# Stand-on tow tractor that can also drive itself

**Who needs it**
- A national postal operator, hauling trains of roll cages between docks and sorting halls. Routes repeat all day and drivers are short.
- It buys by tender, 300 tractors a year, and its own mechanics maintain them with hand tools.

**What it does**
- An electric tow tractor with a standing rider's place. It follows taught routes by camera, or is driven by hand.
- Tows 4,536 kg. Starts, climbs and holds on 2% ramps 20 m long.
- At least 1.7 m/s on the level with a full train.
- Eight-hour shift per charge.

**Limits**
- At most 1,700 mm long, 1,050 mm wide, 2,700 mm high, and 1,500 kg with battery.
- Outer turning radius without carts: 1.55 m at most.
- Step no higher than 260 mm. Rider 1.5 kN; 500 N downward on the hand controls.
- Guidance must see over cages 1.8 m high.

**What it must fit**
- The operator's batteries: 24 V, 600 Ah lead-acid, 787 × 330 × 717 mm, 500 kg, SB175 connector, used to 80% discharge. They roll in from stands 115 mm high, without tools.
- Cart drawbar eyes for a 25 mm pin, 203 mm above the floor.

**Safety and surroundings**
- Indoors, 5 to 40 °C, over ramped cable covers up to 20 mm high.
- ISO 3691-4, including its lying test body, 200 mm across.
- Emergency stops within reach on both sides, front and rear, and for the rider.
- The rider's place can be closed off in automatic running.
- People can tell the front at a glance. Incidents are recorded separately from guidance.
- The drive wheel comes off without removing the drive.

**Maker**
- An industrial-truck builder with cutting, forming, machining, welding, coating and assembly, and suppliers of castings, forgings, mouldings, extrusions, gears and electronics.

---

**What a full train asks of one wheel**

Train, tractor and rider come to about 6,030 kg, or 59.2 kN. I assume 1.5% rolling resistance, which is 0.89 kN on the level. A 2% ramp adds 1.18 kN, so climbing takes 2.07 kN. On a 254 mm drive wheel that is 113 N·m on the level and 263 N·m on the ramp.

**Three wheels, with the battery across**

A car-type steered axle that locks at 50° would turn about a point 940/tan 50° = 789 mm to one side. The far bumper corner would then sweep 1.72 m, which is too wide. One drive wheel that steers ±90° turns the tractor about the middle of its rear axle, 940 mm back. The nose is the farthest point, at 1.37 m.

The battery lies across the vehicle between drive and rider. Turned lengthwise it would add 787 − 330 = 457 mm to a length of 1,524 mm and break the limit. The rider stands behind it, over 200 mm rear wheels. The platform's underside is at 210 mm and its mat at 232 mm.

**A motor that turns with its wheel**

The 3 kW motor stands upright on the steering axis. If it stayed on the frame, the slewing ring's play would enter the first gear mesh, and steering through 90° would roll the wheel about 10 mm. So the motor turns too, and its leads must flex.

A helical pair, 18:72, and a bevel pair, 9:45, give 20:1. At about 94% efficiency the motor's 9.5 N·m rated and 24 N·m peak become 178 and 450 N·m at the wheel, or 1.40 and 3.54 kN. At 885°/s the wheel runs 1.96 m/s.

I estimate 8 kN on the drive wheel. The case's leg stands 93 mm beside the wheel's plane, so the gear pan's floor carries about 745 N·m and is 18 mm thick. The drum's nose reaches into the wheel, which brings the first taper bearing close to the tyre's middle plane. A ductile-iron sand casting suits this shape at 300 a year: cores form pan and drum, and seats and faces are machined afterwards.

The 32 N·m brake gives 640 N·m at the wheel. The shaft's thinnest section in torque is 34 mm across: 16T/πd³ = 83 MPa in 42CrMo4. The traction gears are case-hardened 16MnCr5.

**Steering by wire**

Turning a 100 mm tyre on the spot takes about 0.6 × 8,000 × 0.1/√8 = 170 N·m. A 40:1 gearmotor and a 22:110 spur stage give 200 N·m rated, 400 peak, at 60°/s. A sealed four-point slewing ring, 310 mm across, hangs the drive under a 20 mm shelf.

A shaft from handle to wheel would swing the handle about in automatic running. The handle therefore only turns an angle sensor, in two 6204 bearings and against a felt brake. 500 N down on its rear end, 412 mm behind the locking screws, makes 206 N·m. Two M10 a side, 52 mm apart, hold it at 2.0 kN each by friction. The bearings are 32 mm apart and 286 mm ahead of that load, so each takes about 4.5 kN. A 6004 stands about 5 kN at rest, too little for a rider who leans harder on the handle's end; a 6204 stands about 6.5 kN, 1.4 times its load.

**A tub of plate, a bay and a hitch**

The frame is S235 plate, 6 to 20 mm, cut and welded. At 300 a year it needs jigs but no press tools. Four 50 mm rollers carry the battery at 115 mm. Two side gates drop into hooks by hand, and a switch watches each.

A 1.5 kN rider in the middle of the 10 mm platform, spanning 588 mm between the wheel plates, gives at most 36 MPa. Each rear wheel carries about 3.3 kN on a 25 mm axle held at both ends: 41 N·m, 27 MPa.

The 25 mm hitch pin sees 3.5 kN between jaws 86 mm apart at their centres. That is 75 N·m, or 49 MPa in C45. A spring keeps it down, and a lever lifts it 82 mm.

**Seeing the floor and over the cages**

The lying test body is 200 mm high, so the scanner looks out at 175 mm, through a slot from 165 to 185 mm in the bumper. A rigid mount would not do. When the drive tyre has worn from 254 to 234 mm, the front sinks 10 mm and the plane drops about 46 mm at 3 m. The scanner hangs in a folded cradle that pitches ±3° and rolls ±1.5°, then is clamped.

Five camera pairs sit in a head on two 60 × 40 × 3 mm box-section posts. The lowest lenses are about 2.13 m up. The posts stand at the sides, leave the rider's middle view open and take the cables inside.

**Skins for 300 a year**

Hood, turret cap and head cover are large and need shape on one face only, so they are vacuum-formed ABS over male tools. The handle shells and top covers need bosses and seats inside. They are moulded in PC-ABS, and so is the console case.

The console stands on two S355 feet, 36 × 6 mm. 500 N on the middle of its rear rim bends each by about 42 N·m: 42,000/216 = 194 MPa.

**Stops, bought units and leads**

Motors, brake, bevel set, bearings, tyres, controllers, cameras and scanner are bought. Five stop buttons, the scanner, the rider's mat and the gate switches feed a safety controller, which removes drive torque, opens the traction contactor and applies the brake. The steering stays alive until standstill, but for 3 s at most. A full train takes 2 × 3.2/1.96 = 3.3 s to stop down the ramp, so that time must be lengthened.

The drive's six leads rise near the steering axis and swing in a slack loop to a comb on the controllers' panel. Slit bushes grip both ends. There are no hoses.

**Building and servicing it**

The drive is built on a bench, gets its shelf and steering motor there, and slides onto the frame from the front. Skirt, column, arch, hood, bumper, console, backrest and battery follow. Picked shims fill the gaps between the welded assemblies. Last, the scanner is levelled on a flat floor.

For a new tyre, the bumper, top covers, turret, hood, gear guard and skirt come off, the drive is steered sideways and five M12 screws free the wheel.

**Check against the brief**

- Towing on the level: met, 1.40 kN rated against 0.89 kN.
- 2% ramp: force met, 3.54 kN peak against 2.07 kN. Motor heating over 20 m and grip on a wet floor are to be tested.
- Holding on the ramp: brake torque met, 640 N·m against 150 N·m; grip to be tested.
- Speed: met, 1.96 m/s, or 1.81 m/s on a worn tyre, against 1.7 m/s.
- Shift: to be tested. 80% of 14.4 kWh is 11.5 kWh; eight hours at an estimated 1.4 kW take 11.2 kWh. This margin is thin: a full train at 1.7 m/s takes 1.51 kW at the wheel alone, so the routes' pauses must be worked out before release.
- Size: met, 1,524 × 914 × 2,438 mm within 1,700 × 1,050 × 2,700 mm.
- Mass: met, 1,344 of 1,500 kg.
- Turning radius: met, 1.37 of 1.55 m.
- Step: met, 232 of 260 mm.
- Rider's load: met, 36 MPa in the platform, which yields at 235 MPa.
- Hand-control load: to be tested. The sums above hold, against 3 kN of friction a screw and 355 MPa in the console's feet, and the handle's bearings stand 1.4 times their load. A push on the rim's corner is still to be worked out.
- View over cages: met, 2.13 m over 1.8 m.
- Battery and drawbar fit: met, an 846 × 343 mm bay and a 25 mm pin at 203 mm, with no tools for the battery.
- Cable covers: met on a new tyre, 35 mm under the gear case against 20 mm. A worn tyre leaves 25 mm, less its squash under load, which must be calculated.
- 5 to 40 °C: to be tested.
- ISO 3691-4: the scan plane meets the test body; the whole standard is to be tested. Only one wheel brakes. With 4.8 kN of grip a full train needs about 2.4 m from top speed, and 3.2 m down the ramp, plus reaction time. Before release for automatic running, the scanner's stop fields are therefore set to cover the downhill distance, reaction included, as measured with a full train on dry and wet floor; longer fields will halt the tractor more often in tight halls. If that distance outruns the scanner's reach, automatic speed must come down, which may cost the 1.7 m/s.
- Stops: met, two on the posts, two beside the backrest, one on the console.
- Closing the rider's place: met, by belts drawn from reels on the backrest.
- Recognisable front: two 146 mm eyes on the hood; to be tested with staff.
- Incident recording: met, by a separate dashboard camera.
- Drive wheel off with the drive in place: met, though bumper, hood and skirt must come off first.
- Hand tools: missed for tyres, which need a press. The operator must be asked whether it takes wheels with tyres fitted.
- Making: not costed.

Two more weak spots remain. Three wheels tip early, at an estimated 0.3 g sideways. Full speed at 45° of steering gives v²/2L = 0.21 g, which is too near that limit, so speed must fall as the wheel turns. The safety controller watches both but can only stop the tractor; that speed limit isn't in the model yet and must be added before release. The scanner needs levelling again as the tyre wears.

design.py (build123d, millimetres) builds the pieces and their assembly, and ends with product, the parts list, where each made piece names the folder of its shop programs. Its other words: bodies: what moves as one, the first standing still; joins: how the copies of a body hold; joints: a tree, each at 0 in the pose drawn; stops: copies that meet at the end of a range; loops: pins that close a linkage; couples: gears, screws, belts and cables; rolls: how it runs on the floor; springs: their two ends; cables: drawn only; order: each copy with the way it comes from, and how far; show: about six seconds of the product at work; along: threaded on before the wire is fixed; carries: the load of its use; yearly: how many are made in a year; spec: the ratings, loads, sizes and flows of such a product; drives: what moves each axis; tolerances: datums, sizes and fits that matter, by piece. Part 1 of 6:

FILE: design.py
"""Stand-on, camera-guided tow tractor: 24 V, 4536 kg towed, one steered drive wheel.

Millimetres and degrees. x to the right, y to the rear, z up; the origin is on the floor under the steering axis.
An outline's corner is (x, y) or (x, y, radius); a turned profile's corner is (r, z) or (r, z, chamfer).
"""

import math
from functools import cache
from itertools import accumulate

from build123d import *


UP, DOWN, FORE, AFT, LEFT, RIGHT = (0, 0, 1), (0, 0, -1), (0, -1, 0), (0, 1, 0), (-1, 0, 0), (1, 0, 0)
SIDES = (-1, 1)
PITCH = {3: 0.5, 4: 0.7, 5: 0.8, 6: 1, 8: 1.25, 10: 1.5, 12: 1.75, 16: 2}
CLEARANCE = {3: 3.4, 4: 4.5, 5: 5.5, 6: 6.6, 8: 9, 10: 11, 12: 13.5, 16: 17.5}

# ---- Overall
LENGTH, WIDTH, HEIGHT = 1524, 914, 2438
NOSE_Y = -433
TAIL_Y = NOSE_Y + LENGTH
WHEELBASE, TRACK, FLOOR_GAP = 940, 737, 50
STEER_RANGE, HANDLE_RANGE = 90, 90

# ---- Gaps, a side, where folded and welded assemblies slide together; each shim is also cut from 1 to 6 thick, and picked for its measured gap
SKIRT_GAP, BAND_GAP, FOOT_GAP, BOX_GAP = 3, 3, 4, 1.5

# ---- Frame: plates welded round the battery bay
PLATE, LIGHT_PLATE, DECK_T = 20, 15, 10
BAY_HALF, BAY_Y, BAY_LENGTH = 423, 230, 343
BAY_END = BAY_Y + BAY_LENGTH
WALL_Y = BAY_Y - PLATE
PLATFORM_Y, PLATFORM_Z = BAY_END + PLATE, 210
REAR_BULKHEAD_TOP, SILL_Z, BAY_FLOOR_T = 700, 108, 8
RAIL_NOSE = [(BAY_Y, 230, 5), (190, 230, 10), (165, 190, 10), (165, FLOOR_GAP, 10)]  # a side rail is welded to the front bulkhead along 180 mm, with 8 mm fillets on both faces
BAY_DRAINS = [(s * 200, BAY_Y + BAY_LENGTH / 2) for s in SIDES]
GATE_T, GATE_PLAY, GATE_FOOT, GATE_SEAT, GATE_HOOK, BUFFER_Z = 8, 2, 78, 300, 35, 210  # a gate drops into the bulkheads' hooks, its foot behind the side rail
GATE_X, GATE_LIFT = BAY_HALF - GATE_PLAY - GATE_T, GATE_HOOK + 3
GATE_RELIEF, GATE_WAIST, SWITCH_SPACER = 12, (245, 275), 15  # below its waist a gate clears the seams of rail and bulkheads, and its switch stands off to meet it
GATE_SWITCH, GATE_SWITCH_Z, GATE_SWITCH_GAP, GATE_LEAD_X = (32, 30, 18), 92, 2, 358
GATE_SWITCH_X, GATE_SWITCH_Y = GATE_X - GATE_SWITCH_GAP - GATE_SWITCH[0] / 2, BAY_Y + SWITCH_SPACER + GATE_SWITCH[2]
GATE_SWITCH_HOLES = [(0, s * 9) for s in SIDES]
WHEEL_PLATE_X, FRAME_END = 294, 1075
REAR_PLATE_Y, REAR_PLATE_TOP = 985, 420
LOOM_X, LOOM_Z, LOOM_HOLE, LEAD_HOLE = -200, 80, 25, 16
SKIRT_T, SKIRT_TOP, SKIRT_R = 12, 265, 20
COWL_INSIDE = 387
SKIRT_HALF, SKIRT_Y = COWL_INSIDE - SKIRT_GAP, -218
SKIRT = [(SKIRT_HALF, WALL_Y - 5), (SKIRT_HALF, -120), (290, SKIRT_Y)]
CHEEK_X, CHEEK_WINDOW = 240, (170, 150)
CHEEK_MID = CHEEK_X + PLATE / 2
SKIRT_SCREW_Y, SKIRT_SCREW_Z = 140, (85, 225)  # the skirt comes off to change the tyre, and to draw the drive out forward with its shelf
SHELF_Z, RING_SEAT_DEPTH = 406, 1
SHELF_TOP, RING_SEAT_Z = SHELF_Z + PLATE, SHELF_Z + RING_SEAT_DEPTH
SHELF = [(120, WALL_Y), (275, 105, 20), (275, -165, 20), (190, -205, 20)]
SHELF_SCREW_Y, SHELF_EYES = (-150, -75, 80), [(s * 130, -s * 130) for s in SIDES]  # two M10 threads take lifting eyes
GEAR_GUARD_HALF, GEAR_GUARD_T, GEAR_GUARD_HOLES = 238, 2, [(s * 180, SKIRT_Y + SKIRT_T / 2) for s in SIDES]
RAIL_T, RAIL_HALF, RAIL_TOP = 10, 340, 102
ROLLER_X, ROLLER_Z, ROLLER_D, ROLLER_LENGTH, ROLLER_AXLE_D = (-300, -100, 100, 300), 90, 50, 312, 20
ROLLER_SEAT, BUSH_LENGTH, BUSH_FLANGE = 42, 20, 4

# ---- Cowl: the red hoop between hood and battery
COWL_HALF, COWL_Y, COWL_KNEE, COWL_TOP, COWL_T, COWL_R = COWL_INSIDE + LIGHT_PLATE, 112, 700, 806, 6, 50
COWL = [(COWL_HALF, COWL_KNEE), (COWL_HALF, 790), (255, COWL_TOP)]
PLUG_X, PLUG_Y, PLUG_Z, PLUG = -338, WALL_Y - 13, 788, (54, 26, 80)  # SB175 battery connector
SOCKET_HOLES = [(PLUG_X + s * 14, PLUG_Z - 48) for s in SIDES]

# ---- Hood: each row runs from the middle of the nose round one side; the last row is the rim under the turret
HOOD_WALL, HOOD_SHEET, SEAM_Y, HOOD_DRAFT = 4, 8, 110, 1  # the top falls toward the nose, to leave its tool
HOOD_ROWS = [
    [(0, -256, 368), (150, -247, 368), (275, -226, 368), (345, -196, 368), (381, -150, 368), (392, -70, 368), (402, 110, 368), (405, 170, 368)],
    [(0, -252, 500), (150, -242, 500), (272, -220, 500), (342, -190, 500), (378, -146, 500), (391, -68, 500), (402, 110, 500), (405, 170, 500)],
    [(0, -241, 620), (145, -229, 625), (266, -207, 630), (336, -179, 630), (373, -138, 630), (389, -64, 630), (402, 110, 630), (405, 170, 630)],
    [(0, -223, 695), (135, -208, 704), (255, -190, 708), (329, -168, 710), (368, -130, 710), (386, -60, 716), (401, 110, 730), (405, 170, 734)],
    [(0, -206, 735), (122, -186, 741), (238, -166, 742), (314, -149, 742), (356, -117, 743), (376, -55, 751), (390, 110, 771), (394, 170, 776)],
    [(0, -193, 760), (108, -166, 762), (205, -132, 759), (272, -112, 759), (316, -86, 761), (338, -40, 770), (345, 110, 794), (348, 170, 800)],
    [(0, -182, 780), (92, -157, 780), (165, -103, 774), (208, -72, 774), (240, -40, 777), (262, 0, 785), (270, 110, 803), (273, 170, 807)],
]
HOOD_RIM = [(0, -170), (78, -151), (130, -111), (158, -68), (176, -25), (188, 20), (200, 110), (204, 170)]
HOOD_FOOT, RIB_BLEND, RIM_BLEND = 275, 3.4, 6  # a formed sheet leaves ribs and rim round
HOOD_RIBS = [(0, 362), (6, 352), (6, 334), (10, 326), (10, 306), (14, 298), (14, HOOD_FOOT)]  # set-in and height of the three ribs' edges
HOOD_SCREW = (166, 86)
HOOD_LUG_Y, HOOD_LUG_Z, HOOD_LUG = 88, 430, (50, 6)
HOOD_BRACKET, HOOD_PAD, COVER_WASHER = (50, 60, 8), (7, 24, 2), (6.4, 18, 1.6)
EYE_X, EYE_Z, EYE_D, EYE_T, PUPIL_D = 224, 652, 146, 8, 72
PUPILS = [(-8, -30), (8, -31)]

# ---- Turret and the covers beside the column
COLLAR_R, COLLAR_T, GLUE_LINE = 162, 6, 0.1
TURRET_R, TURRET_H, TURRET_LEAN, TURRET_END, TURRET_WALL, TURRET_SHEET = 158, 28, 28, 136, 2.5, 3
NECK_SIDE = [(-122, 14), (-108, 36), (-40, 66), (20, 81), (190, 81), (190, 14)]
NECK_HALF, NECK_LEAN, NECK_R = (40, 76), 10, 9
NECK_PANELS, PANEL_DEPTH, PANEL_SLOPE = [(1, [(28, 8), (30, 68)]), (3, [(36, 22), (42, 150)])], 1.5, 30  # sunk in the front slope and the top: the side's edge, then half widths along it
COVER_WALL, COVER_X, COVER_END, COVER_R, COVER_NOSE, MOULD_DRAFT = 3, 78, 228, 10, 20, 2
COVER_MAGNETS, MAGNET = [(130, 185), (222, 175)], (12, 3)
COVER_CROWN, COVER_SHOULDER = (184, 45, 54), (263, 114, 40)  # outer x, front y, height

# ---- Bumper
BAND_T, BAND_END, BAND_CORNER, BAND_NOSE, BAND_SWEEP = 8, 108, 125, 120, 18
BAND_TIP = NOSE_Y - BAND_NOSE * (1 / math.cos(math.radians(BAND_SWEEP)) - 1)
BAND_KNEE = BAND_TIP + WIDTH / 2 * math.tan(math.radians(BAND_SWEEP))
SCAN_Z = 175  # the scan plane meets the lying test piece of ISO 3691-4, 200 across; the body's height over the floor follows from it
BUMPER_Z, GUARD_Z, SLOT_Z, SLOT_END = 250, 95, (SCAN_Z - 10, SCAN_Z + 10), -125
STATUS_WINDOW, STATUS_WINDOW_Z = (66, 24), 210  # shows the scanner's lamps
HUMP = [(WIDTH / 2 + 20, BUMPER_Z), (262, BUMPER_Z), (112, 318)]
BUMPER_DECK_T, HUMP_R = 5, 50
BUMPER_OPENING = [(403, 130), (401, 0), (399, -70), (394, -120), (366, -158), (322, -202), (270, -231), (150, -254), (0, -262)]
ARM_X, ARM_T, ARM_SCREW_Z, ARM_DECK_SCREW = 298, 15, 132, 40
BUMPER_BACK, BUMPER_BACK_T = (280, 104, 240), 8  # half width, bottom, top
BUMPER_BOLTS = [(s * 190, z) for s in SIDES for z in (120, 166)]
BLOCK_Y, BLOCK_END, BLOCK_SCREW_Z, BLOCK_DECK_X = 60, WIDTH / 2 - BAND_T - BAND_GAP, (120, 205), 428
PAN_T = 4
SCANNER, SCANNER_Y, SCANNER_Z = (102, 105, 152), -296, SCAN_Z - 36  # hangs upside down
SCANNER_HOLES = [(s * 36, z) for s in SIDES for z in (221, 256)]
# The scan plane is levelled on the finished tractor: the cradle pitches 3 degrees each way between two brackets, whose slots give 1.5 of roll
CRADLE_T, CRADLE_HALF, CRADLE_END, CRADLE_Z = 5, 60, -237, (200, 268)
PITCH_Y, PITCH_Z, PITCH_SLOT = (-277, -247), 215, (9, 5.5)  # the pivot screw, and the lock screw in its slot
ANGLE_T, ANGLE_H, ANGLE_FLANGE, ANGLE_TIP, ROLL_SLOT = 4, 50, 100, -288, (12, 8)
ROLL_SCREWS = [(s * 84, PITCH_Z + t * 13) for s in SIDES for t in SIDES]

# ---- Drive unit: a helical pair and a bevel pair, 20:1
WHEEL_R, WHEEL_W, WHEEL_BAND, TYRE_BAND_T = 127, 100, 165, 6  # the tyre is changed when it has worn to 234 across
TYRE_PRESS = 0.09  # a tyre's band is sold 0.4 under its knurled hub, and is drawn stretched
HELIX, HELIX_MODULE, PINION_TEETH, GEAR_TEETH, GEAR_FACE, BACKLASH = 15, 2, 18, 72, 24, 0.1
BEVEL_MODULE, BEVEL_TEETH, CROWN_TEETH, BEVEL_FACE, BEVEL_SHIFT = 3.5, 9, 45, 22, 0.45
LAYSHAFT_X = HELIX_MODULE * (PINION_TEETH + GEAR_TEETH) / 2 / math.cos(math.radians(HELIX))
CASE_FLOOR, GEAR_Z, GEAR_HUB_TOP, CASE_TOP = 274, 285, 313, 322
PAN_R, PAN_INNER, PAN_Z, PAN_FLOOR, PAN_DRAFT = 102, 82, 261, 279, 1.5
# The pan's 18 thick floor carries the wheel's moment: 65 MPa standing, 90 at a brake stop, 130 on a 2 g joint, 180 at side slip, all in the fillets
LEG_R, LEG_RIB, LEG_FILLET, DRUM_FILLET, PAN_FILLET = 38, [(7, -90, 5), (10, 0), (7, 90, 5)], 8, 6, 4  # the ribs run out under the pan's walls
KEEPER_SEAT, KEEPER_SEAT_R, SCREW_WELL, COVER_SEAT = 86, 1.5, 24, 212
DRUM_NOSE, DRUM_FACE, DRUM_SEAT, DRUM_REGISTER, DRUM_FLANGE = -9, 134, 70, 172, 103
DRUM_FLAT = 92  # drum and cover are flat below, 35 over the floor
DRUM = [(0, DRUM_NOSE), (53, DRUM_NOSE), (55, -6), (57, 54, 8), (95, 61, 6), (95, 102, 30), (DRUM_FLANGE, 118, 20)]
DRUM_ROOM = [(55, DRUM_SEAT), (57, 65, 3), (83, 70, 5), (83, DRUM_FACE)]
DRUM_PCD, WHEEL_KEEPER_PCD, LAY_KEEPER_PCD = 190, 95, 68
WHEEL_BEARING, LAY_BEARING = (40, 80, 19.75, 18, 16), (25, 52, 16.25, 15, 13)  # 30208 and 30205 of ISO 355: bore, outside, and the widths of bearing, cone and cup
WHEEL_SEAT, WHEEL_THROAT, LAY_SEAT, LAY_THROAT = (8, DRUM_SEAT), 74, (223, CASE_FLOOR), 48  # the cups lie between a shoulder and a keeper, whose throats clear the cages
WHEEL_BEARING_X, LAY_BEARING_Z = [(low - width + cup, high + width - cup) for (low, high), (_, _, width, _, cup) in ((WHEEL_SEAT, WHEEL_BEARING), (LAY_SEAT, LAY_BEARING))]  # the cones' backs
CROWN_SHIM, PINION_SHIM = (40, 50, 1), (25, 35, 1)  # DIN 988, picked in steps of 0.05 for the pinion's marked distance, then for 0.10 to 0.15 of backlash
WHEEL_SEAL, WHEEL_SEAL_X, SEAL_SHOULDER = (50, 72, 8), (-7.5, 0.5), (66, 3)  # the shoulder's bore and its inner face
LEAD_IN, LEAD_IN_ANGLE = 2, 30  # of each bore that takes a seal
SEAT_FIT, JOURNAL_FIT = 0.02, 0.01  # bores N7, journals k6
KEEPER_T, RIM_R = 4, 94
CASE_RING, CASE_GROOVE_R, CASE_GROOVE = (228, 2), 85.25, (2.5, 1.55)  # the O-ring under the turntable is squeezed 22%
LEVEL_PLUG_AT, BREATHER_AT = (240, 296), (120, 311)  # angle and height; the oil stands 5 up the helical gears
CASE_HOLES = [(x + RIM_R * math.cos(math.radians(a)), s * RIM_R * math.sin(math.radians(a))) for s in SIDES for x, a in ((LAYSHAFT_X, 30), (LAYSHAFT_X, 90), (0, 90), (0, 150))]
CASE_DOWELS = [(-RIM_R, 0), (LAYSHAFT_X + RIM_R / 2, RIM_R * math.sin(math.radians(60)))]
DOWEL_SLIP, DOWEL_POSITION = 8.03, 0.035  # an 8 m6 dowel is pressed into the lower piece and slips into the upper; the zone that holds each hole's axis
WHEEL_PCD, WHEEL_PILOT, WHEEL_DISC = 95, 60, (-42, -26)
WHEEL_HUB = [(WHEEL_PILOT / 2, WHEEL_DISC[0], 1), (68, WHEEL_DISC[0]), (72, -50), (WHEEL_BAND / 2, -50, 2), (WHEEL_BAND / 2, 50, 2), (68, 50, 2), (68, WHEEL_DISC[1]), (WHEEL_PILOT / 2, WHEEL_DISC[1], 1)]
CROWN_HUB, CROWN_HUB_D, CROWN_END = WHEEL_BEARING_X[1] + CROWN_SHIM[2], 64, 120
# The crown sits on a pilot and an involute spline with the full-depth teeth of ISO 53: the brake's 640 N m press 32 MPa, with three teeth in four bearing
SPLINE_MODULE, SPLINE_TEETH, SPLINE_SHIFT, SPLINE_PLAY, SPLINE_X = 1, 36, 0.5, 0.03, (94, 117)
SPLINE_R, CROWN_PILOT, PILOT_END = SPLINE_MODULE * (SPLINE_TEETH / 2 + SPLINE_SHIFT + 1), WHEEL_BEARING[0], 80
PILOT_R, RELIEF_R, RELIEF_FILLET = CROWN_PILOT / 2 - 0.01, 17, 3  # the hob runs out in the relief between pilot and spline
JOURNAL_R, JOURNAL_END, SEAL_TRACK_R = (WHEEL_BEARING[0] + JOURNAL_FIT) / 2, WHEEL_BEARING_X[1], WHEEL_SEAL[0] / 2
WHEEL_SHAFT = [(0, -38), (29.98, -38, 1), (29.98, -26), (59, -26, 1), (59, -12, 1), (SEAL_TRACK_R, -12), (SEAL_TRACK_R, WHEEL_BEARING_X[0], 1), (JOURNAL_R, WHEEL_BEARING_X[0]), (JOURNAL_R, JOURNAL_END),
               (PILOT_R, JOURNAL_END), (PILOT_R, PILOT_END + RELIEF_FILLET), (SPLINE_R, PILOT_END + RELIEF_FILLET), (SPLINE_R, SPLINE_X[1], 1), (13.8, SPLINE_X[1]), (13.8, CROWN_END), (15, CROWN_END), (15, 130, 1.2), (0, 130)]
SIDE_COVER = [(0, 136), (76, 136), (76, 125), (85.96, 125, 1), (85.96, 127.5), (83.6, 127.5), (83.6, 131.5), (85.96, 131.5), (85.96, DRUM_FACE), (DRUM_FLANGE, DRUM_FACE, 0.5), (DRUM_FLANGE, 146, 2), (0, 146)]
DRAIN_R, COVER_RING, COVER_RING_X = 68, (167, 3), 129.5
CROWN_NUT, GEAR_NUT = (30, 45, 7), (20, 32, 6)  # KM6 and KM4
GEAR_BORE, GEAR_HUB, GEAR_KEY, MOTOR_SHAFT, MOTOR_KEY = 24, 38, (8, 7, 32), 16, (5, 5, 20)  # the gear's two keys bear the brake's 128 N m at 100 MPa
TURNTABLE_R, TURNTABLE_FLATS, TURNTABLE_TOP = (140, 104), 236, CASE_TOP + PLATE  # a vise grips the flats
MOTOR_D, MOTOR_H, MOTOR_PILOT, MOTOR_PCD, MOTOR_SEAL = 160, 240, 80, 143, (20, 35, 7)
MOTOR_SPIGOT, MOTOR_RING, MOTOR_RING_Z = 12, (76, 2.5), -6.5
MOTOR_TOP = TURNTABLE_TOP + MOTOR_H
BRAKE_KEY = (6, 6, 16)
BRAKE_D, BRAKE_H, BRAKE_PCD, ENCODER_H, ENCODER_FLANGE, ENCODER_PCD = 130, 52, 112, 26, 3, 68
TERMINAL_Y, MOTOR_STUDS, LUG_STAND = -90, [(k * 24, MOTOR_H - 28) for k in (-1, 0, 1)], 14  # the studs look forward, so that a socket reaches their nuts
SADDLE_T, PHASE_D, PHASE_HOLE, PHASE_SLOT = 4, 10, 12.5, 10.5  # the motor's leads are laid into open slots with their lugs on, and gripped there by slit bushes
COMB_Z, COMB_HOLES = 672, [(264, 648), (297, 648)]
SIGNAL_D, SIGNAL_HOLE, SIGNAL_SLOT, YOKE_POST = 6, 8.5, 6.5, 40  # the encoder's and the brake's leads are gripped likewise, on a yoke over the encoder and in the comb
SIGNAL_RISERS = [(4 + 14 * k, 15) for k in range(3)]

# ---- Steering: a 40:1 gearmotor and a 5:1 spur stage under the shelf
STEER_MODULE, RING_TEETH, STEER_TEETH, SENSOR_TEETH, RING_FACE = 3, 110, 22, 18, 22
SLEW_BORE, SLEW_RACE, SLEW_OUTSIDE, SLEW_H, SLEW_PILOT, RING_SEAT = 190, 246, 310, 38, 260, 314
SLEW_INNER_PCD, SLEW_OUTER_PCD, RING_DOWELS = 216, 284, [(-86, s * 86) for s in SIDES]
STEER_X = -STEER_MODULE * (RING_TEETH + STEER_TEETH) / 2
SENSOR_R, SENSOR_ANGLE = STEER_MODULE * (RING_TEETH + SENSOR_TEETH) / 2, 225
SENSOR_XY = (SENSOR_R * math.cos(math.radians(SENSOR_ANGLE)), SENSOR_R * math.sin(math.radians(SENSOR_ANGLE)))
STEER_SNOUT, STEER_SHAFT, STEER_KEY, STEER_HOLES = 75, 22, (6, 6, 20), 80
SENSOR_GEAR_SIZES, SENSOR_KEY, SENSOR_WASHER = (12, 30, 24), (4, 4, 16), (5.5, 18, 2)  # face, hub, length
SENSOR_SNOUT, SENSOR_SHAFT, SENSOR_COLLAR, SENSOR_HOLES = 62, 12, 16, 84
STOP_R, STOP_ANGLE, STOP_POST_D, STOP_POST_H = 187, 99, 25, 62
SWITCH_GAP, STOP_HEAD = 2, 6.4  # the centre switch senses the stop bolt's head
HORN_XY = (195, -95)

# ---- Rear wheels
REAR_R, REAR_W, REAR_BAND, REAR_AXLE_D, REAR_BEARING = 100, 80, 140, 25, (25, 52, 15)  # 6205
REAR_SEAT, REAR_BORE = 22, REAR_BEARING[1] - 0.015  # M7
REAR_HUB = [(REAR_BAND / 2, REAR_W / 2, 2), (58, REAR_W / 2), (55, 37), (REAR_BORE / 2, 37, 0.5), (REAR_BORE / 2, REAR_SEAT), (22, REAR_SEAT)]
REAR_HUB = [(r, -z, *edge) for r, z, *edge in REAR_HUB[::-1]] + REAR_HUB
AXLE_FLAG, AXLE_KEEPER, AXLE_PLAY = (44, 6), 34, 0.5
AXLE_LENGTH = BAY_HALF + PLATE - WHEEL_PLATE_X
MAT, MAT_Y = (700, 350, 12), 778
MAT_HOLES = [(s * 335, MAT_Y + t * 160) for s in SIDES for t in SIDES]

# ---- Hitch: a sprung 25 mm drop pin for a drawbar eye 203 mm high
HITCH_Z, HITCH_GAP, HITCH_BACK, JAW_HALF, JAW_R = 203, 66, (190, 126), 42, 33
HITCH_Y = TAIL_Y - JAW_R
HITCH_BOLTS = [(s * 71, HITCH_Z + t * 38) for s in SIDES for t in SIDES]
JAW_TOP = HITCH_Z + HITCH_GAP / 2 + PLATE
PIN_LIFT, GUIDE_Z, GUIDE_T, GUIDE_HALF, STUD_Z, PIN_FLAT = 82, 425, 6, 55, 475, 8
HITCH_PIN = [(0, 154), (12.5, 154, 4), (12.5, JAW_TOP), (21, JAW_TOP, 1), (21, JAW_TOP + 8, 1), (12.5, JAW_TOP + 8), (12.5, GUIDE_Z - PIN_LIFT, 0.5), (10, GUIDE_Z - PIN_LIFT), (10, STUD_Z + 16, 1), (0, STUD_Z + 16)]
SPRING_D, SPRING_WIRE, SPRING_COILS, SPRING_FREE, SPRING_LENGTH = 36, 3, 16, 200, GUIDE_Z - JAW_TOP - 8
GUIDE_HOLES = [(s * 38, 385) for s in SIDES]
LEVER_ARM, LEVER_LENGTH, LEVER_W, LEVER_T = 150, 340, 30, 10
LEVER_PIVOT = (-LEVER_ARM, STUD_Z + PIN_LIFT / 2)
LEVER_SWING = math.degrees(math.atan2(PIN_LIFT / 2, LEVER_ARM))

# ---- Backrest
BACK_HALF, BACK_T, BACK_DEPTH, BACK_FOOT = 232, 5, 70, 290
BACK_BOLTS = [(s * 170, z) for s in SIDES for z in (320, 395)]
PAD, PAD_T, PAD_RIM = [(232, 892, 25), (232, 1288, 40), (140, 1324, 60)], 45, 14
BACK_MID = REAR_PLATE_Y + 42
REAR_BOX_TOP, REAR_BOX_LENGTH, REAR_BOX_MITRE = 1251, 122, 28
HANDRAIL_D, HANDRAIL_WALL, HANDRAIL_X, HANDRAIL_Z, HANDRAIL_R = 25, 2, 340, 1060, 70
HANDRAIL_FOOT, HANDRAIL_HOLES = (94, 44, 8), 36
REEL_Z, REEL, REEL_HOLES, BELT_W = 952, (84, 64, 138), 100, 48
BELT_RUN = [(-336, 800, 976), (-360, 580, 1022), (-388, 340, 1086)]

# ---- Arch
POST_W, POST_D, POST_WALL, POST_CORNER, POST_BEND = 40, 60, 3, 6, 300
POST_X, POST_Y, POST_FOOT, POST_KNEE = 432, 180, 260, 720
POST_LEAN, POST_BACK, POST_IN = 23, 5.5, 9
POST_RUNS = (POST_KNEE - POST_FOOT, 425, 200, 712)
FOOT_PAD_T, FOOT_PAD_Z = POST_X - POST_W / 2 - COWL_HALF - FOOT_GAP, (270, 630)
FOOT_BOLTS, FOOT_LOOM = [(y, z) for y in (132, POST_Y) for z in (310, 580)], (POST_Y, 500)
CROSSBAR_AT, STOP_BOX_AT, STOP_BOX_LENGTH, STOP_SCREW, STOP_LEAD = 252, 238, 100, 84, 70  # along the leaning run
STOP_CAP_T, STOP_CAP_LEG, STOP_HOLE, STOP_Y = 3, 26, 22.5, 4  # panel hole of IEC 60947-5-1
DASHCAM_X, DASHCAM_Z, DASHCAM, DASHCAM_LENS_X = -78, 1067, (128, 34, 52), 34
DASHCAM_EYE, DASHCAM_PLUG = 9, (8, -4)  # the light sensor's x; the plug's length and height
ADAPTER_AT, ADAPTER_SIZE = 146, (30, 50, 26)
HANK_AT, HANK, HANK_TURNS, TIE = 13, (26, 84), 4, (4.8, 1.2)  # the camera's spare lead is tied to the left post, so many degrees into its second bend
POST_LEAD_AT, RIVET_HOLE = 192, 9
CLINCH_NUTS = {4: (5.4, 7.9, 2), 6: (8.7, 11, 4)}  # hole, body, height

# ---- Route console
CONSOLE_AT, CONSOLE_TILT, CONSOLE, CONSOLE_WALL, CONSOLE_RIM = (266, 208, 1047), 45, (292, 170, 61), 3, 14
CONSOLE_SCREWS, CONSOLE_SPACER = [(s * 100, t * 65) for s in SIDES for t in SIDES], 50
CHASSIS, CONSOLE_LOOM = (216, 144, CONSOLE[2] - CONSOLE_WALL - CONSOLE_SPACER), (34, 56)
CONSOLE_STOP, KEYPAD_X, KEYPAD, FACE_T = (-104, -28), 30, (190, 104), 3
RESET_AT, SELECTOR_AT, SWITCH_HOLE = (CONSOLE_STOP[0], 14), (CONSOLE_STOP[0], 45), 19.5
BRACKET_Y, BRACKET_TOP, BRACKET_HALF, BRACKET_T = 112, 1013, 102, 8
BRACKET_SCREW_X, BRACKET_SCREW_Z = 52, 1003
BRACKET_HEEL = BRACKET_SCREW_Z - 33  # bracket and mount bear on each other down to here: 500 N on the console's rim pull 1.2 kN at each M6 screw
FORK_W, FORK_T, FORK_TIP = 36, 6, -22
MOUNT_HALF, MOUNT_TOP, MOUNT_R = 72, 1035, 130
MOUNT_T, MOUNT_BEND, MOUNT_RISE, MOUNT_END = 6, 8, 30, 76
MOUNT_HOLES = [(s * 58, v) for s in SIDES for v in (44, 64)]

# ---- Column and handle
COLUMN_HALF, COLUMN_T, COLUMN_Y, COLUMN_END, COLUMN_FOOT = 75, 4, 140, 200, 700
COLUMN_TAPS = [(s * 48, 1068) for s in SIDES]
BARREL_Y, BARREL_Z, BARREL_D = 172, 1124, 60
BOLT_TUBE = (12, 20, 2 * COLUMN_HALF)
COLUMN_PLATE, COLUMN_BOLTS = (230, COLUMN_FOOT, 790), [(s * 97, z) for s in SIDES for z in (715, 775)]
BOX_TOP, BOX_BOTTOM, BOX_END, KEY_AT = 1168, 1075, 352, (232, 1120)
BOX_FOOT, BOX_LOCK, LOCK_PLATE = 1015, [(174, z) for z in (1028, 1080)], (32, 76, 10)  # two M10 a side hold 500 N on the grips by friction, at 2 of 3 kN each
BOX_EAR = [(156, BOX_FOOT, 10), (196, BOX_FOOT, 10), (250, BOX_BOTTOM, 20)]
BOX_FLOOR_SCREWS = [(y, BOX_BOTTOM + 13) for y in (262, 325)]
HANDLE_Y, HANDLE_Z, HANDLE_TILT, KNUCKLE_D, KNUCKLE_W, KNUCKLE_FLAT = 300, 1206, 14, 55, 102, 22
KNUCKLE_SEAM_X, KNUCKLE_SEAM = 44, 1.5
HANDLE_BEARING, HANDLE_BEARING_Z, HANDLE_STOP_R = (20, 47, 14), (1118, 1150), 36  # 6204
STOP_PIN_HOLE = 7.97  # for an 8 m6 pin
HANDLE_STOP = HANDLE_RANGE + 2 * math.degrees(math.asin(4.5 / HANDLE_STOP_R))
HANDLE_SEAT_R = (HANDLE_BEARING[1] - SEAT_FIT) / 2
HANDLE_HOUSING = [(18.5, 1106, 0.5), (29, 1106, 1), (29, 1154), (44, 1154, 1), (44, 1164, 0.5), (HANDLE_SEAT_R, 1164, 0.5), (HANDLE_SEAT_R, 1118), (18.5, 1118)]
HANDLE_SHAFT = [(0, 1100), (3, 1100, 0.3), (3, 1107), (8, 1107, 1), (8, 1116), (6.8, 1116), (6.8, 1119), (10, 1119, 0.5), (10, 1164), (13, 1164), (13, 1170), (25, 1170, 0.5), (25, 1176), (44, 1176, 0.5), (44, 1184, 0.5), (5.98, 1184), (5.98, 1190, 1), (0, 1190)]
HANDLE_SENSOR_PCD, KNUCKLE_SCREW_X, HANDLE_MAGNET = 49, 34, (6, 3)
HOOP_D, HOOP_WALL, HOOP_R = 28, 2, 45
HOOP_V = (KNUCKLE_D + HOOP_D) / 2
HOOP = [(38, 256), (204, 178), (204, HOOP_V)]
WING = [(159, 62, 20), (135, 76, 21), (100, 104, 24), (60, 150, 28), (0, 176, 31)]  # x, rear edge, crown
STEM = [(80, 46, 22), (150, 50, 33), (215, 44, 32), (270, 42, 30), (296, 40, 26)]  # along, half width, crown
WING_FRONT, SHELL_DEPTH, SHELL_WALL, SHELL_DRAFT, SHELL_GAP = 21, 20, 3, 3, 0.4
SHELL_SCREWS, SHELL_BOSS = [(s * x, v) for s in SIDES for x, v in ((92, 76), (20, 222))], (18, 28.5)
HOOP_SCREWS, HOOP_CORE, HOOP_PLAY = [(s * 120, HOOP_V) for s in SIDES], 3.5, 0.2
THROTTLE_LEAD, HANDLE_LEAD_HOLE = (38, 5), 12.5  # the lead's plug passes
DISPLAY_V, DISPLAY, HORN_KEY, THUMB_WHEEL, GRIP = 128, (48, 30), (19, 190), (54, 28), (33, 96)
THUMB_WHEEL_AT, KEY_FLOOR, HORN_KEY_SIZE = 24, 26, (20, 40)
SHELL_SEAMS, SHELL_SEAM = (158, 276), (1.2, 0.6)  # across the stem; width and depth
WING_KEYS, WING_KEY = [(66, 126), (52, 140)], (16, 0.6)  # blank keys, moulded with the shell

# ---- Head: outlines at the foot of each tier, with its height and lean
HEAD_Z, HEAD_WALL, HEAD_SHEET, HEAD_R, CREASE_R, HEAD_BASE_T = 2000, 3, 5, 7, 3, 6
BROW, BROW_H, BROW_LEAN = [(124, -320), (357, 58), (357, 148), (325, 190), (180, 212)], 78, 13
POD, POD_FOOT, POD_H, POD_LEAN = [(122, -82), (192, -82), (315, 54), (315, 136), (178, 183), (122, 183)], 70, 228, 12
TOWER, TOWER_H, TOWER_LEAN = [(60, -230), (172, -72), (172, 40)], (186, 158), 3
CHEST, CHEST_H = [(165, -10), (165, 176)], 232
LENS_Z, LENS_STEP, LENS_HOLE, LENS_SET = 165, (30, 32), 24, 33
PAIR_SCREWS, POD_SCREWS = [(s * 11, -s * 11) for s in SIDES], [(s * 62, 33) for s in SIDES]  # between the lenses, and in the front faces' upper corners
POD_LID_X, POD_LID_T = 162, 2
CARRIER, CARRIER_T, CARRIER_FOOT = (96, 50), 5, 42
CAMERA, CAMERA_PIN = (30, 14, 20, 14), 10  # body, depth, lens, length
TOP_PAIR_Y, TOP_PAIR_X, BRIDGE_X, BRIDGE_Z = 62, 45, 112, 194
BROW_PILLAR, POD_PILLAR, PILLAR_FLATS = (72, -268), (178, 62), 12
COMPUTER, COMPUTER_Y = (180, 130, 62), 45
COMPUTER_SOCKET, COMPUTER_PITCH, COMPUTER_ROWS = 12, 17, (16, 36)  # 17 keyed sockets look at the hatch's window
LAMP, LAMP_Y, LAMP_Z, LAMP_SCREW, LAMP_BOARD, LAMP_LEAD_X = (134, 34, 11), 90, 156, 58, (98, 24, 1.6), -36
BEACON_Y, BEACON, DETECTOR_Y, DETECTOR_D = -264, (50, 52), -176, 90
AERIAL_Y = 128
HATCH = [(215, -118), (292, 20, 30), (175, 196, 30)]
HATCH_SCREWS, HATCH_T = [(0, -88), *[(s * x, y) for s in SIDES for x, y in ((130, -100), (120, 170))]], 2
HEAD_WINDOW = [(10, -78, 6), (10, -110, 6), (112, -110, 12), (112, -40, 12)]
RATING_PLATE_AT, RATING_PLATE = (62, 150), (90, 70)
HEAD_VENTS, HEAD_VENT, HEAD_VENT_SPLAY = [(112, -242), (131, -236)], (120, 7), 10

# ---- Battery: twelve cells in a tray for a bay of 846 x 343 x 803
BATTERY, BATTERY_WALL, BATTERY_TOP = (787, 330, 675), 4, 832
BATTERY_Y, BATTERY_Z = BAY_Y + BAY_LENGTH / 2, ROLLER_Z + ROLLER_D / 2
CELL, CELL_POST_X = (129, 160, 662), 42
CELLS = [((k - 2.5) * CELL[0], BATTERY_Y + s * CELL[1] / 2) for s in SIDES for k in range(6)]

# ---- Electrical panel: each unit's middle, then its width, height and depth
PANEL_T, PANEL = 8, [(370, 432, 10), (370, 696, 10), (300, 696, 5), (300, 776, 10), (122, 776, 10), (122, 696, 5)]
PANEL_SCREWS = [(x, z) for x in (-358, 30, 358) for z in (444, 684)]
UNITS = {
    "Traction controller": ((248, 530), (196, 176, 76)),
    "Steering controller": ((-278, 530), (136, 176, 62)),
    "Vehicle controller": ((106, 537), (72, 190, 42)),
    "Safety controller": ((-100, 476), (210, 64, 60)),
    "Gateway": ((195, 742), (130, 56, 34)),
    "Converter": ((-212, 732), (150, 76, 36)),
    "Line contactor": ((-128, 645), (64, 90, 66)),
    "Traction contactor": ((-52, 645), (64, 90, 66)),
    "Fuse block": ((-232, 658), (120, 44, 34)),
    "Steering fuse": ((-150, 578), (100, 30, 28)),
}
CONTACTORS = ("Line contactor", "Traction contactor")
UNIT_FLANGE, SOCKET, SOCKET_H, SOCKET_PITCH = 5, (14, 10), 10, 19
# One keyed socket for each lead, in rows from the top, named for the lead's other end
SOCKETS = {
    "Traction controller": [["vehicle", "safety", "board", "steering", "encoder"]],
    "Steering controller": [["angle sensor", "encoder", "board", "traction"]],
    "Vehicle controller": [["gateway"], ["display"], ["handle sensor"], ["board"], ["traction"], ["centre switch"], ["safety"]],
    "Safety controller": [
        ["left stop", "angle sensor", "line contactor", "traction contactor", "brake", "encoder", "board", "vehicle", "mode"],
        ["left gate", "mat", "rear stops", "scanner", "right gate", "right stop", "console stop", "traction", "reset"],
    ],
    "Gateway": [["vehicle", "head", "console"]],
    "Converter": [["head", "dashcam", "board"]],
    **{name: [["safety"]] for name in CONTACTORS},
}
BOARD_AT, BOARD, BOARD_STANDOFF = (-22, 554), (140, 76, 1.6), 8
BOARD_HOLES = [(s * 64, t * 32) for s in SIDES for t in SIDES]
BOARD_PLUGS = {"battery": (-58, 10), "steering": (-42, 28), "converter": (-20, 28), "traction": (30, 28), "key": (6, 28), "vehicle": (48, 8), "safety": (-20, -28), "horn": (44, -28)}


# ---------------------------------------------------------------- Sketching and placing


def sin(angle):
    return math.sin(math.radians(angle))


def cos(angle):
    return math.cos(math.radians(angle))


def tan(angle):
    return math.tan(math.radians(angle))


def aim(origin, z, x=None):
    """The place at origin whose z axis points along z."""
    return Location(Plane(origin, x_dir=x, z_dir=z))


def across(y):
    """Places a plate drawn in x and z; its thickness runs from y toward the nose."""
    return Location(Plane.XZ.offset(-y))


def along(x):
    """Places a plate drawn in y and z; its thickness runs from x to the right."""
    return Location(Plane.YZ.offset(x))


def ring(pcd, count, start=0):
    return [(pcd / 2 * cos(start + 360 * k / count), pcd / 2 * sin(start + 360 * k / count)) for k in range(count)]


def on(place, points, z=0, flip=False):
    """Places at the points of a face, z above it; flipped for screws that come from below."""
    return [place * Pos(x, y, z) * Rot(180 * flip, 0, 0) for x, y in points]


def both(half):
    """A symmetric outline from its right half."""
    return [*half, *[(-p[0], *p[1:]) for p in reversed(half) if p[0]]]


def outline(points, mode=Mode.ADD):
    """Draws a closed outline with its corner radii in the open sketch."""
    with BuildSketch(mode=Mode.PRIVATE) as shape:
        Polygon(*[p[:2] for p in points], align=None)
        for x, y, radius in [p for p in points if len(p) == 3]:
            fillet(shape.vertices().sort_by_distance((x, y, 0))[0], radius)
    add(shape.sketch_local, mode=mode)


def span(x0, x1, y0, y1, radius=0, mode=Mode.ADD):
    """Draws a rectangle between its edges."""
    with Locations(((x0 + x1) / 2, (y0 + y1) / 2)):
        if radius:
            RectangleRounded(abs(x1 - x0), abs(y1 - y0), radius, mode=mode)
        else:
            Rectangle(abs(x1 - x0), abs(y1 - y0), mode=mode)


def block(x0, x1, y0, y1, z0, z1, mode=Mode.ADD):
    with Locations(((x0 + x1) / 2, (y0 + y1) / 2, (z0 + z1) / 2)):
        Box(abs(x1 - x0), abs(y1 - y0), abs(z1 - z0), mode=mode)


def rod(d, z0, z1, mode=Mode.ADD):
    with Locations((0, 0, (z0 + z1) / 2)):
        Cylinder(d / 2, abs(z1 - z0), mode=mode)


def post(d, z0, z1, draft=1, mode=Mode.ADD):
    """A round of diameter d at z0 that widens toward z1 by its draft."""
    turn([(0, z0), (d / 2, z0), (d / 2 + abs(z1 - z0) * tan(draft), z1), (0, z1)], mode)


def holes(places, d, depth=None):
    with Locations(*places):
        Hole(d / 2, depth)


def tapped(places, d, depth):
    """Blind threads, drilled three pitches deeper."""
    holes(places, d, depth)
    holes(places, round(d - PITCH[d] + 0.01, 1), depth + 3 * PITCH[d])


def chamfered(profile):
    """A turned profile with its chamfers worked out."""
    points = []
    for before, corner, after in zip([profile[-1], *profile], profile, [*profile[1:], profile[0]]):
        here = Vector(*corner[:2])
        cuts = [here + (Vector(*p[:2]) - here).normalized() * corner[2] for p in (before, after)] if len(corner) == 3 else [here]
        points += [(p.X, p.Y) for p in cuts]
    return points


def turn(profile, mode=Mode.ADD):
    """Revolves a profile about z, at each of the open part's locations."""
    with BuildSketch(Plane.XZ, mode=Mode.PRIVATE) as section:
        Polygon(*chamfered(profile), align=None)
    add(revolve(section.sketch, Axis.Z, mode=Mode.PRIVATE), mode=mode)


def lead_in(places, d):
    """Tapers the mouths of bores for their seals; z points out of each."""
    with Locations(*places):
        turn([(0, 0), (d / 2 + LEAD_IN * tan(LEAD_IN_ANGLE), 0), (d / 2, -LEAD_IN), (0, -LEAD_IN)], Mode.SUBTRACT)


def sleeve(bore, outside, length, edge=0.3):
    return [(bore / 2, 0, edge), (outside / 2, 0, edge), (outside / 2, length, edge), (bore / 2, length, edge)]


def bent(points, thickness, radius):
    """Draws the section of a bent sheet along its mid-line, with that inside radius."""
    with BuildLine(mode=Mode.PRIVATE) as mid:
        FilletPolyline(*points, radius=radius + thickness / 2)
    trace(mid.edges(), thickness)


def inset(points, distance):
    """An anticlockwise outline moved inward."""
    moved = []
    for before, corner, after in zip([points[-1], *points], points, [*points[1:], points[0]]):
        a, b = [(Vector(*q[:2]) - Vector(*p[:2])).normalized().rotate(Axis.Z, 90) for p, q in ((before, corner), (corner, after))]
        p = Vector(*corner[:2]) + (a + b) * (distance / (1 + a.dot(b)))
        moved.append((p.X, p.Y, *corner[2:]))
    return moved


def creases(part):
    """The sharp inside corners of a solid."""
    normals = {}
    for face in part.faces():
        for edge in face.edges():
            normals.setdefault(edge, []).append(face.normal_at(edge @ 0.5))
    return [edge for edge, n in normals.items() if n[0].dot(n[-1]) < 0.999 and part.is_inside(edge @ 0.5 + (n[0] - n[-1]).normalized() * 0.3)]


def gear_face(module, teeth, helix=0, shift=0, backlash=BACKLASH, addendum=1, dedendum=1.25):
    """The face of an involute gear with 20 degree teeth, one of them on +x."""
    pitch = module * teeth / 2 / cos(helix)
    pressure = math.atan(tan(20) / cos(helix))
    base, tip, root = pitch * math.cos(pressure), pitch + module * (addendum + shift), pitch - module * (dedendum - shift)
    half = (module / cos(helix) * (math.pi / 2 + 2 * shift * tan(20)) - backlash) / 2 / pitch + math.tan(pressure) - pressure

    def flank(r, k, side):
        roll = math.acos(min(base / r, 1))
        angle = 2 * math.pi * k / teeth + side * (half - math.tan(roll) + roll)
        return Vector(r * math.cos(angle), r * math.sin(angle))

    low, edges = max(base, root), []
    radii = (low, (low + tip) / 2, tip)
    for k in range(teeth):
        edges += [Edge.make_three_point_arc(*[flank(r, k, side) for r in radii]) for side in SIDES]
        edges += [Edge.make_line(flank(root, k, side), flank(low, k, side)) for side in SIDES if low > root]
        edges += [Edge.make_line(flank(tip, k, -1), flank(tip, k, 1)), Edge.make_line(flank(root, k, 1), flank(root, k + 1, -1))]
    face = Face(Wire(edges))
    return face if face.normal_at().Z > 0 else -face


def tip_diameter(module, teeth, helix=0):
    return module * (teeth / cos(helix) + 2)


def keyway_depth(bore, key):
    """From the axis to the floor of a hub's keyway, to DIN 6885."""
    return bore / 2 + {4: 1.8, 5: 2.3, 6: 2.8, 8: 3.3}[key[0]]


def key_floor(shaft, key):
    """From the axis to the floor of a shaft's keyseat, to DIN 6885."""
    return shaft / 2 - {4: 2.5, 5: 3, 6: 3.5, 8: 4}[key[0]]


def keyed_bore(bore, key, z0, z1):
    rod(bore, z0, z1, Mode.SUBTRACT)
    block(0, keyway_depth(bore, key), -key[0] / 2, key[0] / 2, z0, z1, Mode.SUBTRACT)


def key_place(shaft, key, z):
    return aim((key_floor(shaft, key), 0, z), RIGHT, UP)


def keyseat(shaft, key, z, angle=0):
    with BuildSketch(Plane(Rot(0, 0, angle) * key_place(shaft, key, z)), mode=Mode.PRIVATE) as seat:
        SlotOverall(key[2], key[0])
    extrude(seat.sketch, key[1], mode=Mode.SUBTRACT)


# ---------------------------------------------------------------- Standard parts


def shank(d, length, top=0):
    return [(d / 2, top), (d / 2, -length, 0.5), (0, -length)]


def hex_socket(key, top, depth):
    with BuildSketch(Plane.XY.offset(top), mode=Mode.PRIVATE) as socket:
        RegularPolygon(key / 2, 6, major_radius=False)
    extrude(socket.sketch, -depth, mode=Mode.SUBTRACT)


@cache
def cap_screw(d, length):
    head, key = {3: (5.5, 2.5), 4: (7, 3), 5: (8.5, 4), 6: (10, 5), 8: (13, 6), 10: (16, 8), 12: (18, 10)}[d]
    with BuildPart() as screw:
        turn([(0, d), (head / 2, d, d / 10), (head / 2, 0), *shank(d, length)])
        hex_socket(key, d, 0.55 * d)
    return screw.part


@cache
def button_screw(d, length):
    head, key = {3: (5.7, 2), 4: (7.6, 2.5), 5: (9.5, 3), 6: (10.5, 4), 8: (14, 5), 10: (17.5, 6)}[d]
    with BuildPart() as screw:
        turn([(0, 0.55 * d), (0.24 * head, 0.55 * d), (0.42 * head, 0.32 * d), (head / 2, 0.1 * d), (head / 2, 0), *shank(d, length)])
        hex_socket(key, 0.55 * d, 0.35 * d)
    return screw.part


@cache
def sunk_screw(d, length):
    with BuildPart() as screw:
        turn([(0, 0), (1.12 * d, 0), *shank(d, length, -0.62 * d)])
        hex_socket({6: 4, 8: 5, 10: 6}[d], 0, 0.4 * d)
    return screw.part


@cache
def hex_bolt(d, length):
    flats, head = {10: (16, STOP_HEAD), 12: (18, 7.5), 16: (24, 10)}[d]
    with BuildPart() as bolt:
        with BuildSketch():
            RegularPolygon(flats / 2, 6, major_radius=False)
        extrude(amount=head)
        turn([(0, 0), *shank(d, length)])
    return bolt.part


@cache
def tapping_screw(d, length):
    with BuildPart() as screw:
        turn([(0, 3.4), (2.6, 3.4), (4, 2), (4, 0), (d / 2, 0), (d / 2, 3.4 - length), (0.4, -length), (0, -length)])
        block(-2, 2, -0.4, 0.4, 1.6, 4, Mode.SUBTRACT)
        block(-0.4, 0.4, -2, 2, 1.6, 4, Mode.SUBTRACT)
    return screw.part


@cache
def set_screw(d, length):
    with BuildPart() as screw:
        turn([(0, 0), *shank(d, length)])
        hex_socket(d / 2, 0, 0.6 * d)
    return screw.part


@cache
def rivet_nut():
    """Its flush head and the bulge that setting raises behind the wall are left out"""
    with BuildPart() as nut:
        rod(RIVET_HOLE + 0.06, -15, 0)
        rod(6, -15, 0, Mode.SUBTRACT)
    return nut.part


@cache
def clinch_nut(d):
    hole, body, height = CLINCH_NUTS[d]
    with BuildPart() as nut:
        turn([(d / 2, -0.9), (hole / 2, -0.9), (hole / 2, 0), (body / 2, 0), (body / 2, height), (d / 2, height)])
    return nut.part


@cache
def shoulder_screw():
    with BuildPart() as screw:
        turn([(0, 19), (8, 19, 0.8), (8, 12), (5, 12), (5, 0), *shank(8, 13)])
        hex_socket(5, 19, 4)
    return screw.part


@cache
def hexagon(flats, height, thread):
    """A hexagon nut."""
    with BuildPart() as nut:
        with BuildSketch():
            RegularPolygon(flats / 2, 6, major_radius=False)
            Circle(thread / 2, mode=Mode.SUBTRACT)
        extrude(amount=height)
        turn([(0, 0), (flats / 2, 0), (flats * 0.6, flats / 16), (flats * 0.6, height - flats / 16), (flats / 2, height), (0, height)], Mode.INTERSECT)
    return nut.part


@cache
def standoff(thread, flats, length):
    """A hexagon spacer with a stud below and a thread above."""
    with BuildPart() as part:
        add(hexagon(flats, length, thread))
        rod(thread, -2 * thread, max(1, length - 10))
    return part.part


@cache
def lock_nut(thread, outside, height):
    with BuildPart() as nut:
        turn(sleeve(thread, outside, height, 0.5))
        with PolarLocations(outside / 2, 4):
            Box(4, 5, 3 * height, mode=Mode.SUBTRACT)
    return nut.part


@cache
def plain_ring(bore, outside, length):
    with BuildPart() as part:
        rod(outside, 0, length)
        rod(bore, 0, length, Mode.SUBTRACT)
    return part.part


@cache
def disc(d, length):
    with BuildPart() as part:
        rod(d, 0, length)
    return part.part


@cache
def dowel(d, length):
    with BuildPart() as pin:
        turn([(0, 0), (d / 2, 0, d / 10), (d / 2, length, d / 10), (0, length)])
    return pin.part


@cache
def parallel_key(key):
    with BuildPart() as part:
        with BuildSketch():
            SlotOverall(key[2], key[0])
        extrude(amount=key[1])
    return part.part


@cache
def ball_ring(bearing, outer):
    bore, outside, width = bearing
    race = bore + 0.32 * (outside - bore)
    return plain_ring(race + 0.6, outside, width) if outer else plain_ring(bore, race, width)

@cache
def taper_ring(bearing, outer):
    """The cup, or the cone with its rollers; the cone's back is at z = 0."""
    bore, outside, width, cone, cup = bearing
    rib, wide, narrow = [bore / 2 + share * (outside - bore) / 2 for share in (0.45, 0.83, 0.61)]
    with BuildPart() as part:
        if outer:
            turn([(wide + 0.2, width - cup), (outside / 2, width - cup, 0.5), (outside / 2, width, 0.8), (narrow + 0.2, width)])
        else:
            turn([(bore / 2, 0, 0.8), (rib, 0), (wide, width - cup), (narrow + (wide - narrow) * (width - cone) / cup, cone), (bore / 2, cone, 0.8)])
    return part.part


@cache
def lip_seal(seal):
    shaft, outside, width = seal
    with BuildPart() as part:
        turn([(shaft / 2 + 1, 0), (outside / 2 + 0.1, 0, 0.5), (outside / 2 + 0.1, width), (outside / 2 - 2, width), (outside / 2 - 2, 2), (shaft / 2 + 3, 2), (shaft / 2 + 3, width - 1), (shaft / 2 + 1, width - 1), (shaft / 2 - 0.2, width - 2.5), (shaft / 2 + 1, 2)])
    return part.part


@cache
def cable_bush(hole, bore, length):
    """A flanged rubber bush, 2.5% over the size of its hole; it is slit, to go round a lead that has its ends on, and drawn shut"""
    with BuildPart() as bush:
        turn([(bore / 2, 1.5), (hole / 2 + 2, 1.5, 0.5), (hole / 2 + 2, 0), (hole * 0.5125, 0), (hole * 0.5125, -length, 0.6), (bore / 2, -length)])
    return bush.part


def keyed_socket(wide, high):
    """A lead's socket with the rib that keys its plug; the plug belongs to the lead"""
    block(-wide / 2, wide / 2, -high / 2, high / 2, 0, SOCKET_H)
    block(-1.5, 1.5, high / 2, high / 2 + 1.5, 0, SOCKET_H)


@cache
def o_ring(bore, cord):
    with BuildPart() as part:
        Torus((bore + cord) / 2, cord / 2)
    return part.part


# ---------------------------------------------------------------- Frame


def cowl_outline(depth):
    """The right half of the cowl's section, depth inside its outer face."""
    knee, shoulder, top = inset(both(COWL), depth)[:3]
    return [(knee[0], COWL_KNEE), shoulder, top]


GATE_SWITCHES, GATE_LEADS = both([(GATE_SWITCH_X, GATE_SWITCH_Z)]), both([(GATE_LEAD_X, GATE_SWITCH_Z)])
GATE_SWITCH_SCREWS = [(x + u, z + v) for x, z in GATE_SWITCHES for u, v in GATE_SWITCH_HOLES]
# The right edge of both bulkheads, up to the seat behind the gate's hook
BULKHEAD_EDGE = [
    (BAY_HALF, FLOOR_GAP), (BAY_HALF, GATE_SEAT - 45), (BAY_HALF + PLATE, GATE_SEAT - 25), (BAY_HALF + PLATE, GATE_SEAT + GATE_HOOK, 5),
    (BAY_HALF + 5, GATE_SEAT + GATE_HOOK), (BAY_HALF, GATE_SEAT + GATE_HOOK - 10), (BAY_HALF, GATE_SEAT), (COWL_HALF, GATE_SEAT),
]


@cache
def make_front_bulkhead():
    knee, shoulder, top = cowl_outline(COWL_T + 0.5)
    with BuildPart() as bulkhead:
        with BuildSketch():
            outline(both([*BULKHEAD_EDGE, (COWL_HALF, COWL_KNEE), knee, (*shoulder, COWL_R), top]))
        extrude(amount=PLATE)
        holes(PANEL_SCREWS, 8)
        holes(COLUMN_BOLTS, 10)
        holes(SOCKET_HOLES, 6)
        holes([(LOOM_X, LOOM_Z)], LOOM_HOLE)
        holes(GATE_LEADS, LEAD_HOLE)
        tapped(on(Pos(), GATE_SWITCH_SCREWS, flip=True), 4, 9)
    return bulkhead.part


@cache
def make_rear_bulkhead():
    with BuildPart() as bulkhead:
        with BuildSketch():
            outline(both([*BULKHEAD_EDGE, (COWL_HALF, REAR_BULKHEAD_TOP, 60)]))
        extrude(amount=PLATE)
        holes([(LOOM_X, LOOM_Z)], LOOM_HOLE)
    return bulkhead.part


@cache
def make_side_rail():
    with BuildPart() as rail:
        with BuildSketch():
            outline([(FRAME_END, FLOOR_GAP, 20), (FRAME_END, PLATFORM_Z), (PLATFORM_Y + 5, PLATFORM_Z), (PLATFORM_Y + 5, SILL_Z, 10), (BAY_Y, SILL_Z, 12), *RAIL_NOSE])
        extrude(amount=PLATE)
        holes([(WHEELBASE, REAR_R)], REAR_AXLE_D)
        holes([(WHEELBASE, REAR_R + AXLE_KEEPER)], 8)
    return rail.part


@cache
def make_bay_floor():
    """Ties bulkheads and side rails into a tub; its corners clear their seams."""
    with BuildPart() as floor:
        with BuildSketch():
            span(-BAY_HALF, BAY_HALF, BAY_Y, BAY_END, 20)
        extrude(amount=BAY_FLOOR_T)
        holes(BAY_DRAINS, 20)
    return floor.part


@cache
def make_wheel_plate():
    with BuildPart() as plate:
        with BuildSketch():
            outline([(PLATFORM_Y, FLOOR_GAP), (FRAME_END, FLOOR_GAP, 20), (FRAME_END, PLATFORM_Z), (PLATFORM_Y, PLATFORM_Z)])
        extrude(amount=PLATE)
        holes([(WHEELBASE, REAR_R)], REAR_AXLE_D)
    return plate.part


@cache
def make_tail_plate():
    with BuildPart() as plate:
        with BuildSketch():
            Rectangle(BAY_HALF - WHEEL_PLATE_X - PLATE, PLATFORM_Z - FLOOR_GAP - 20, align=(Align.CENTER, Align.MAX))
        extrude(amount=LIGHT_PLATE)
    return plate.part


@cache
def make_rear_plate():
    with BuildPart() as plate:
        with BuildSketch():
            outline(both([(WHEEL_PLATE_X, FLOOR_GAP), (WHEEL_PLATE_X, PLATFORM_Z), (BACK_HALF, BACK_FOOT), (BACK_HALF, REAR_PLATE_TOP, 20)]))
        extrude(amount=PLATE)
        holes(HITCH_BOLTS, 16)
        holes(BACK_BOLTS, 12)
        holes(GUIDE_HOLES, 8)
        holes([(LOOM_X, LOOM_Z)], LOOM_HOLE)
    return plate.part


HANDRAIL_SCREWS = [(s * HANDRAIL_X, BACK_MID + t * HANDRAIL_HOLES) for s in SIDES for t in SIDES]
MAT_LOOM = (LOOM_X, MAT_Y)


@cache
def make_platform():
    half, notch = BAY_HALF + PLATE - 8, REAR_PLATE_Y - PLATE
    with BuildPart() as deck:
        with BuildSketch():
            outline(both([(BAY_HALF, PLATFORM_Y), (half, PLATFORM_Y + 12), (half, FRAME_END, 10), (WHEEL_PLATE_X + 8, FRAME_END, 5), (WHEEL_PLATE_X + 8, notch)]))
        extrude(amount=DECK_T)
        holes(MAT_HOLES, 6)
        holes(HANDRAIL_SCREWS, 8)
        holes([MAT_LOOM], LOOM_HOLE)
    return deck.part


@cache
def make_roller_rail():
    with BuildPart() as rail:
        with BuildSketch():
            span(-RAIL_HALF, RAIL_HALF, FLOOR_GAP + BAY_FLOOR_T, RAIL_TOP)
            with Locations(*[(x, ROLLER_Z + 20) for x in ROLLER_X]):
                SlotOverall(40 + ROLLER_AXLE_D, ROLLER_AXLE_D + 0.5, rotation=90, mode=Mode.SUBTRACT)
            with Locations((LOOM_X, LOOM_Z + 20)):
                SlotOverall(40 + LOOM_HOLE, LOOM_HOLE, rotation=90, mode=Mode.SUBTRACT)
        extrude(amount=RAIL_T)
    return rail.part


SKIRT_SIDE_HOLES = [(SKIRT_SCREW_Y, z) for z in SKIRT_SCREW_Z]
SKIRT_SCREWS = on(across(SKIRT_Y), [(s * CHEEK_MID, z) for s in SIDES for z in SKIRT_SCREW_Z])


@cache
def make_cowl_side():
    with BuildPart() as side:
        with BuildSketch():
            span(COWL_Y, WALL_Y, FLOOR_GAP, COWL_KNEE)
        extrude(amount=LIGHT_PLATE)
        holes(FOOT_BOLTS, 12)
        holes([FOOT_LOOM], LOOM_HOLE)
        holes(SKIRT_SIDE_HOLES, CLEARANCE[10])
    return side.part


@cache
def make_cowl_top():
    with BuildLine() as section:
        FilletPolyline(*[(x, COWL_Y, z) for x, z in both(COWL)], radius=COWL_R + COWL_T)
    skin = Shell.extrude(section.wire(), (0, BAY_Y - COWL_Y, 0))
    skin -= Pos(0, COWL_Y, COWL_TOP) * Box(2 * COLUMN_HALF + 4, 2 * (COLUMN_END + 2 - COWL_Y), 50)
    skin -= Pos(PLUG_X, PLUG_Y + 25, COWL_TOP) * Box(PLUG[0] + 8, PLUG[1] + 56, 70)
    with BuildPart() as cowl:
        add(thickened(skin.faces(), COWL_T, (0, 0, 0)))
    return cowl.part


@cache
def make_skirt():
    with BuildPart() as skirt:
        with BuildSketch(Plane.XY.offset(FLOOR_GAP)):
            mid = inset(both(SKIRT[::-1]), SKIRT_T / 2)[:3]
            bent(both([(mid[2][0], SKIRT[0][1]), mid[1], mid[0]]), SKIRT_T, SKIRT_R)
        extrude(amount=SKIRT_TOP - FLOOR_GAP)
        holes(on(across(SKIRT_Y), BUMPER_BOLTS), 12, 20)
        holes(through_sides(SKIRT_SIDE_HOLES, SKIRT_HALF), 10, SKIRT_T + 1)
        with Locations(*SKIRT_SCREWS):
            CounterSinkHole(CLEARANCE[10] / 2, 11.25, depth=SKIRT_T + 1, counter_sink_angle=90)
        tapped(on(Pos(), GEAR_GUARD_HOLES, SKIRT_TOP), 6, 12)
    return skirt.part


def shim(screws, d, margins, thickness):
    """An upright strip that reaches so far beside and beyond its screws, which keep it in its gap."""
    ys, zs = zip(*screws)
    with BuildPart() as strip:
        with BuildSketch():
            span(min(ys) - margins[0], max(ys) + margins[0], min(zs) - margins[1], max(zs) + margins[1], 3)
        extrude(amount=thickness)
        holes(screws, CLEARANCE[d])
    return strip.part


@cache
def make_skirt_shim():
    return shim(SKIRT_SIDE_HOLES, 10, (22, 30), SKIRT_GAP)
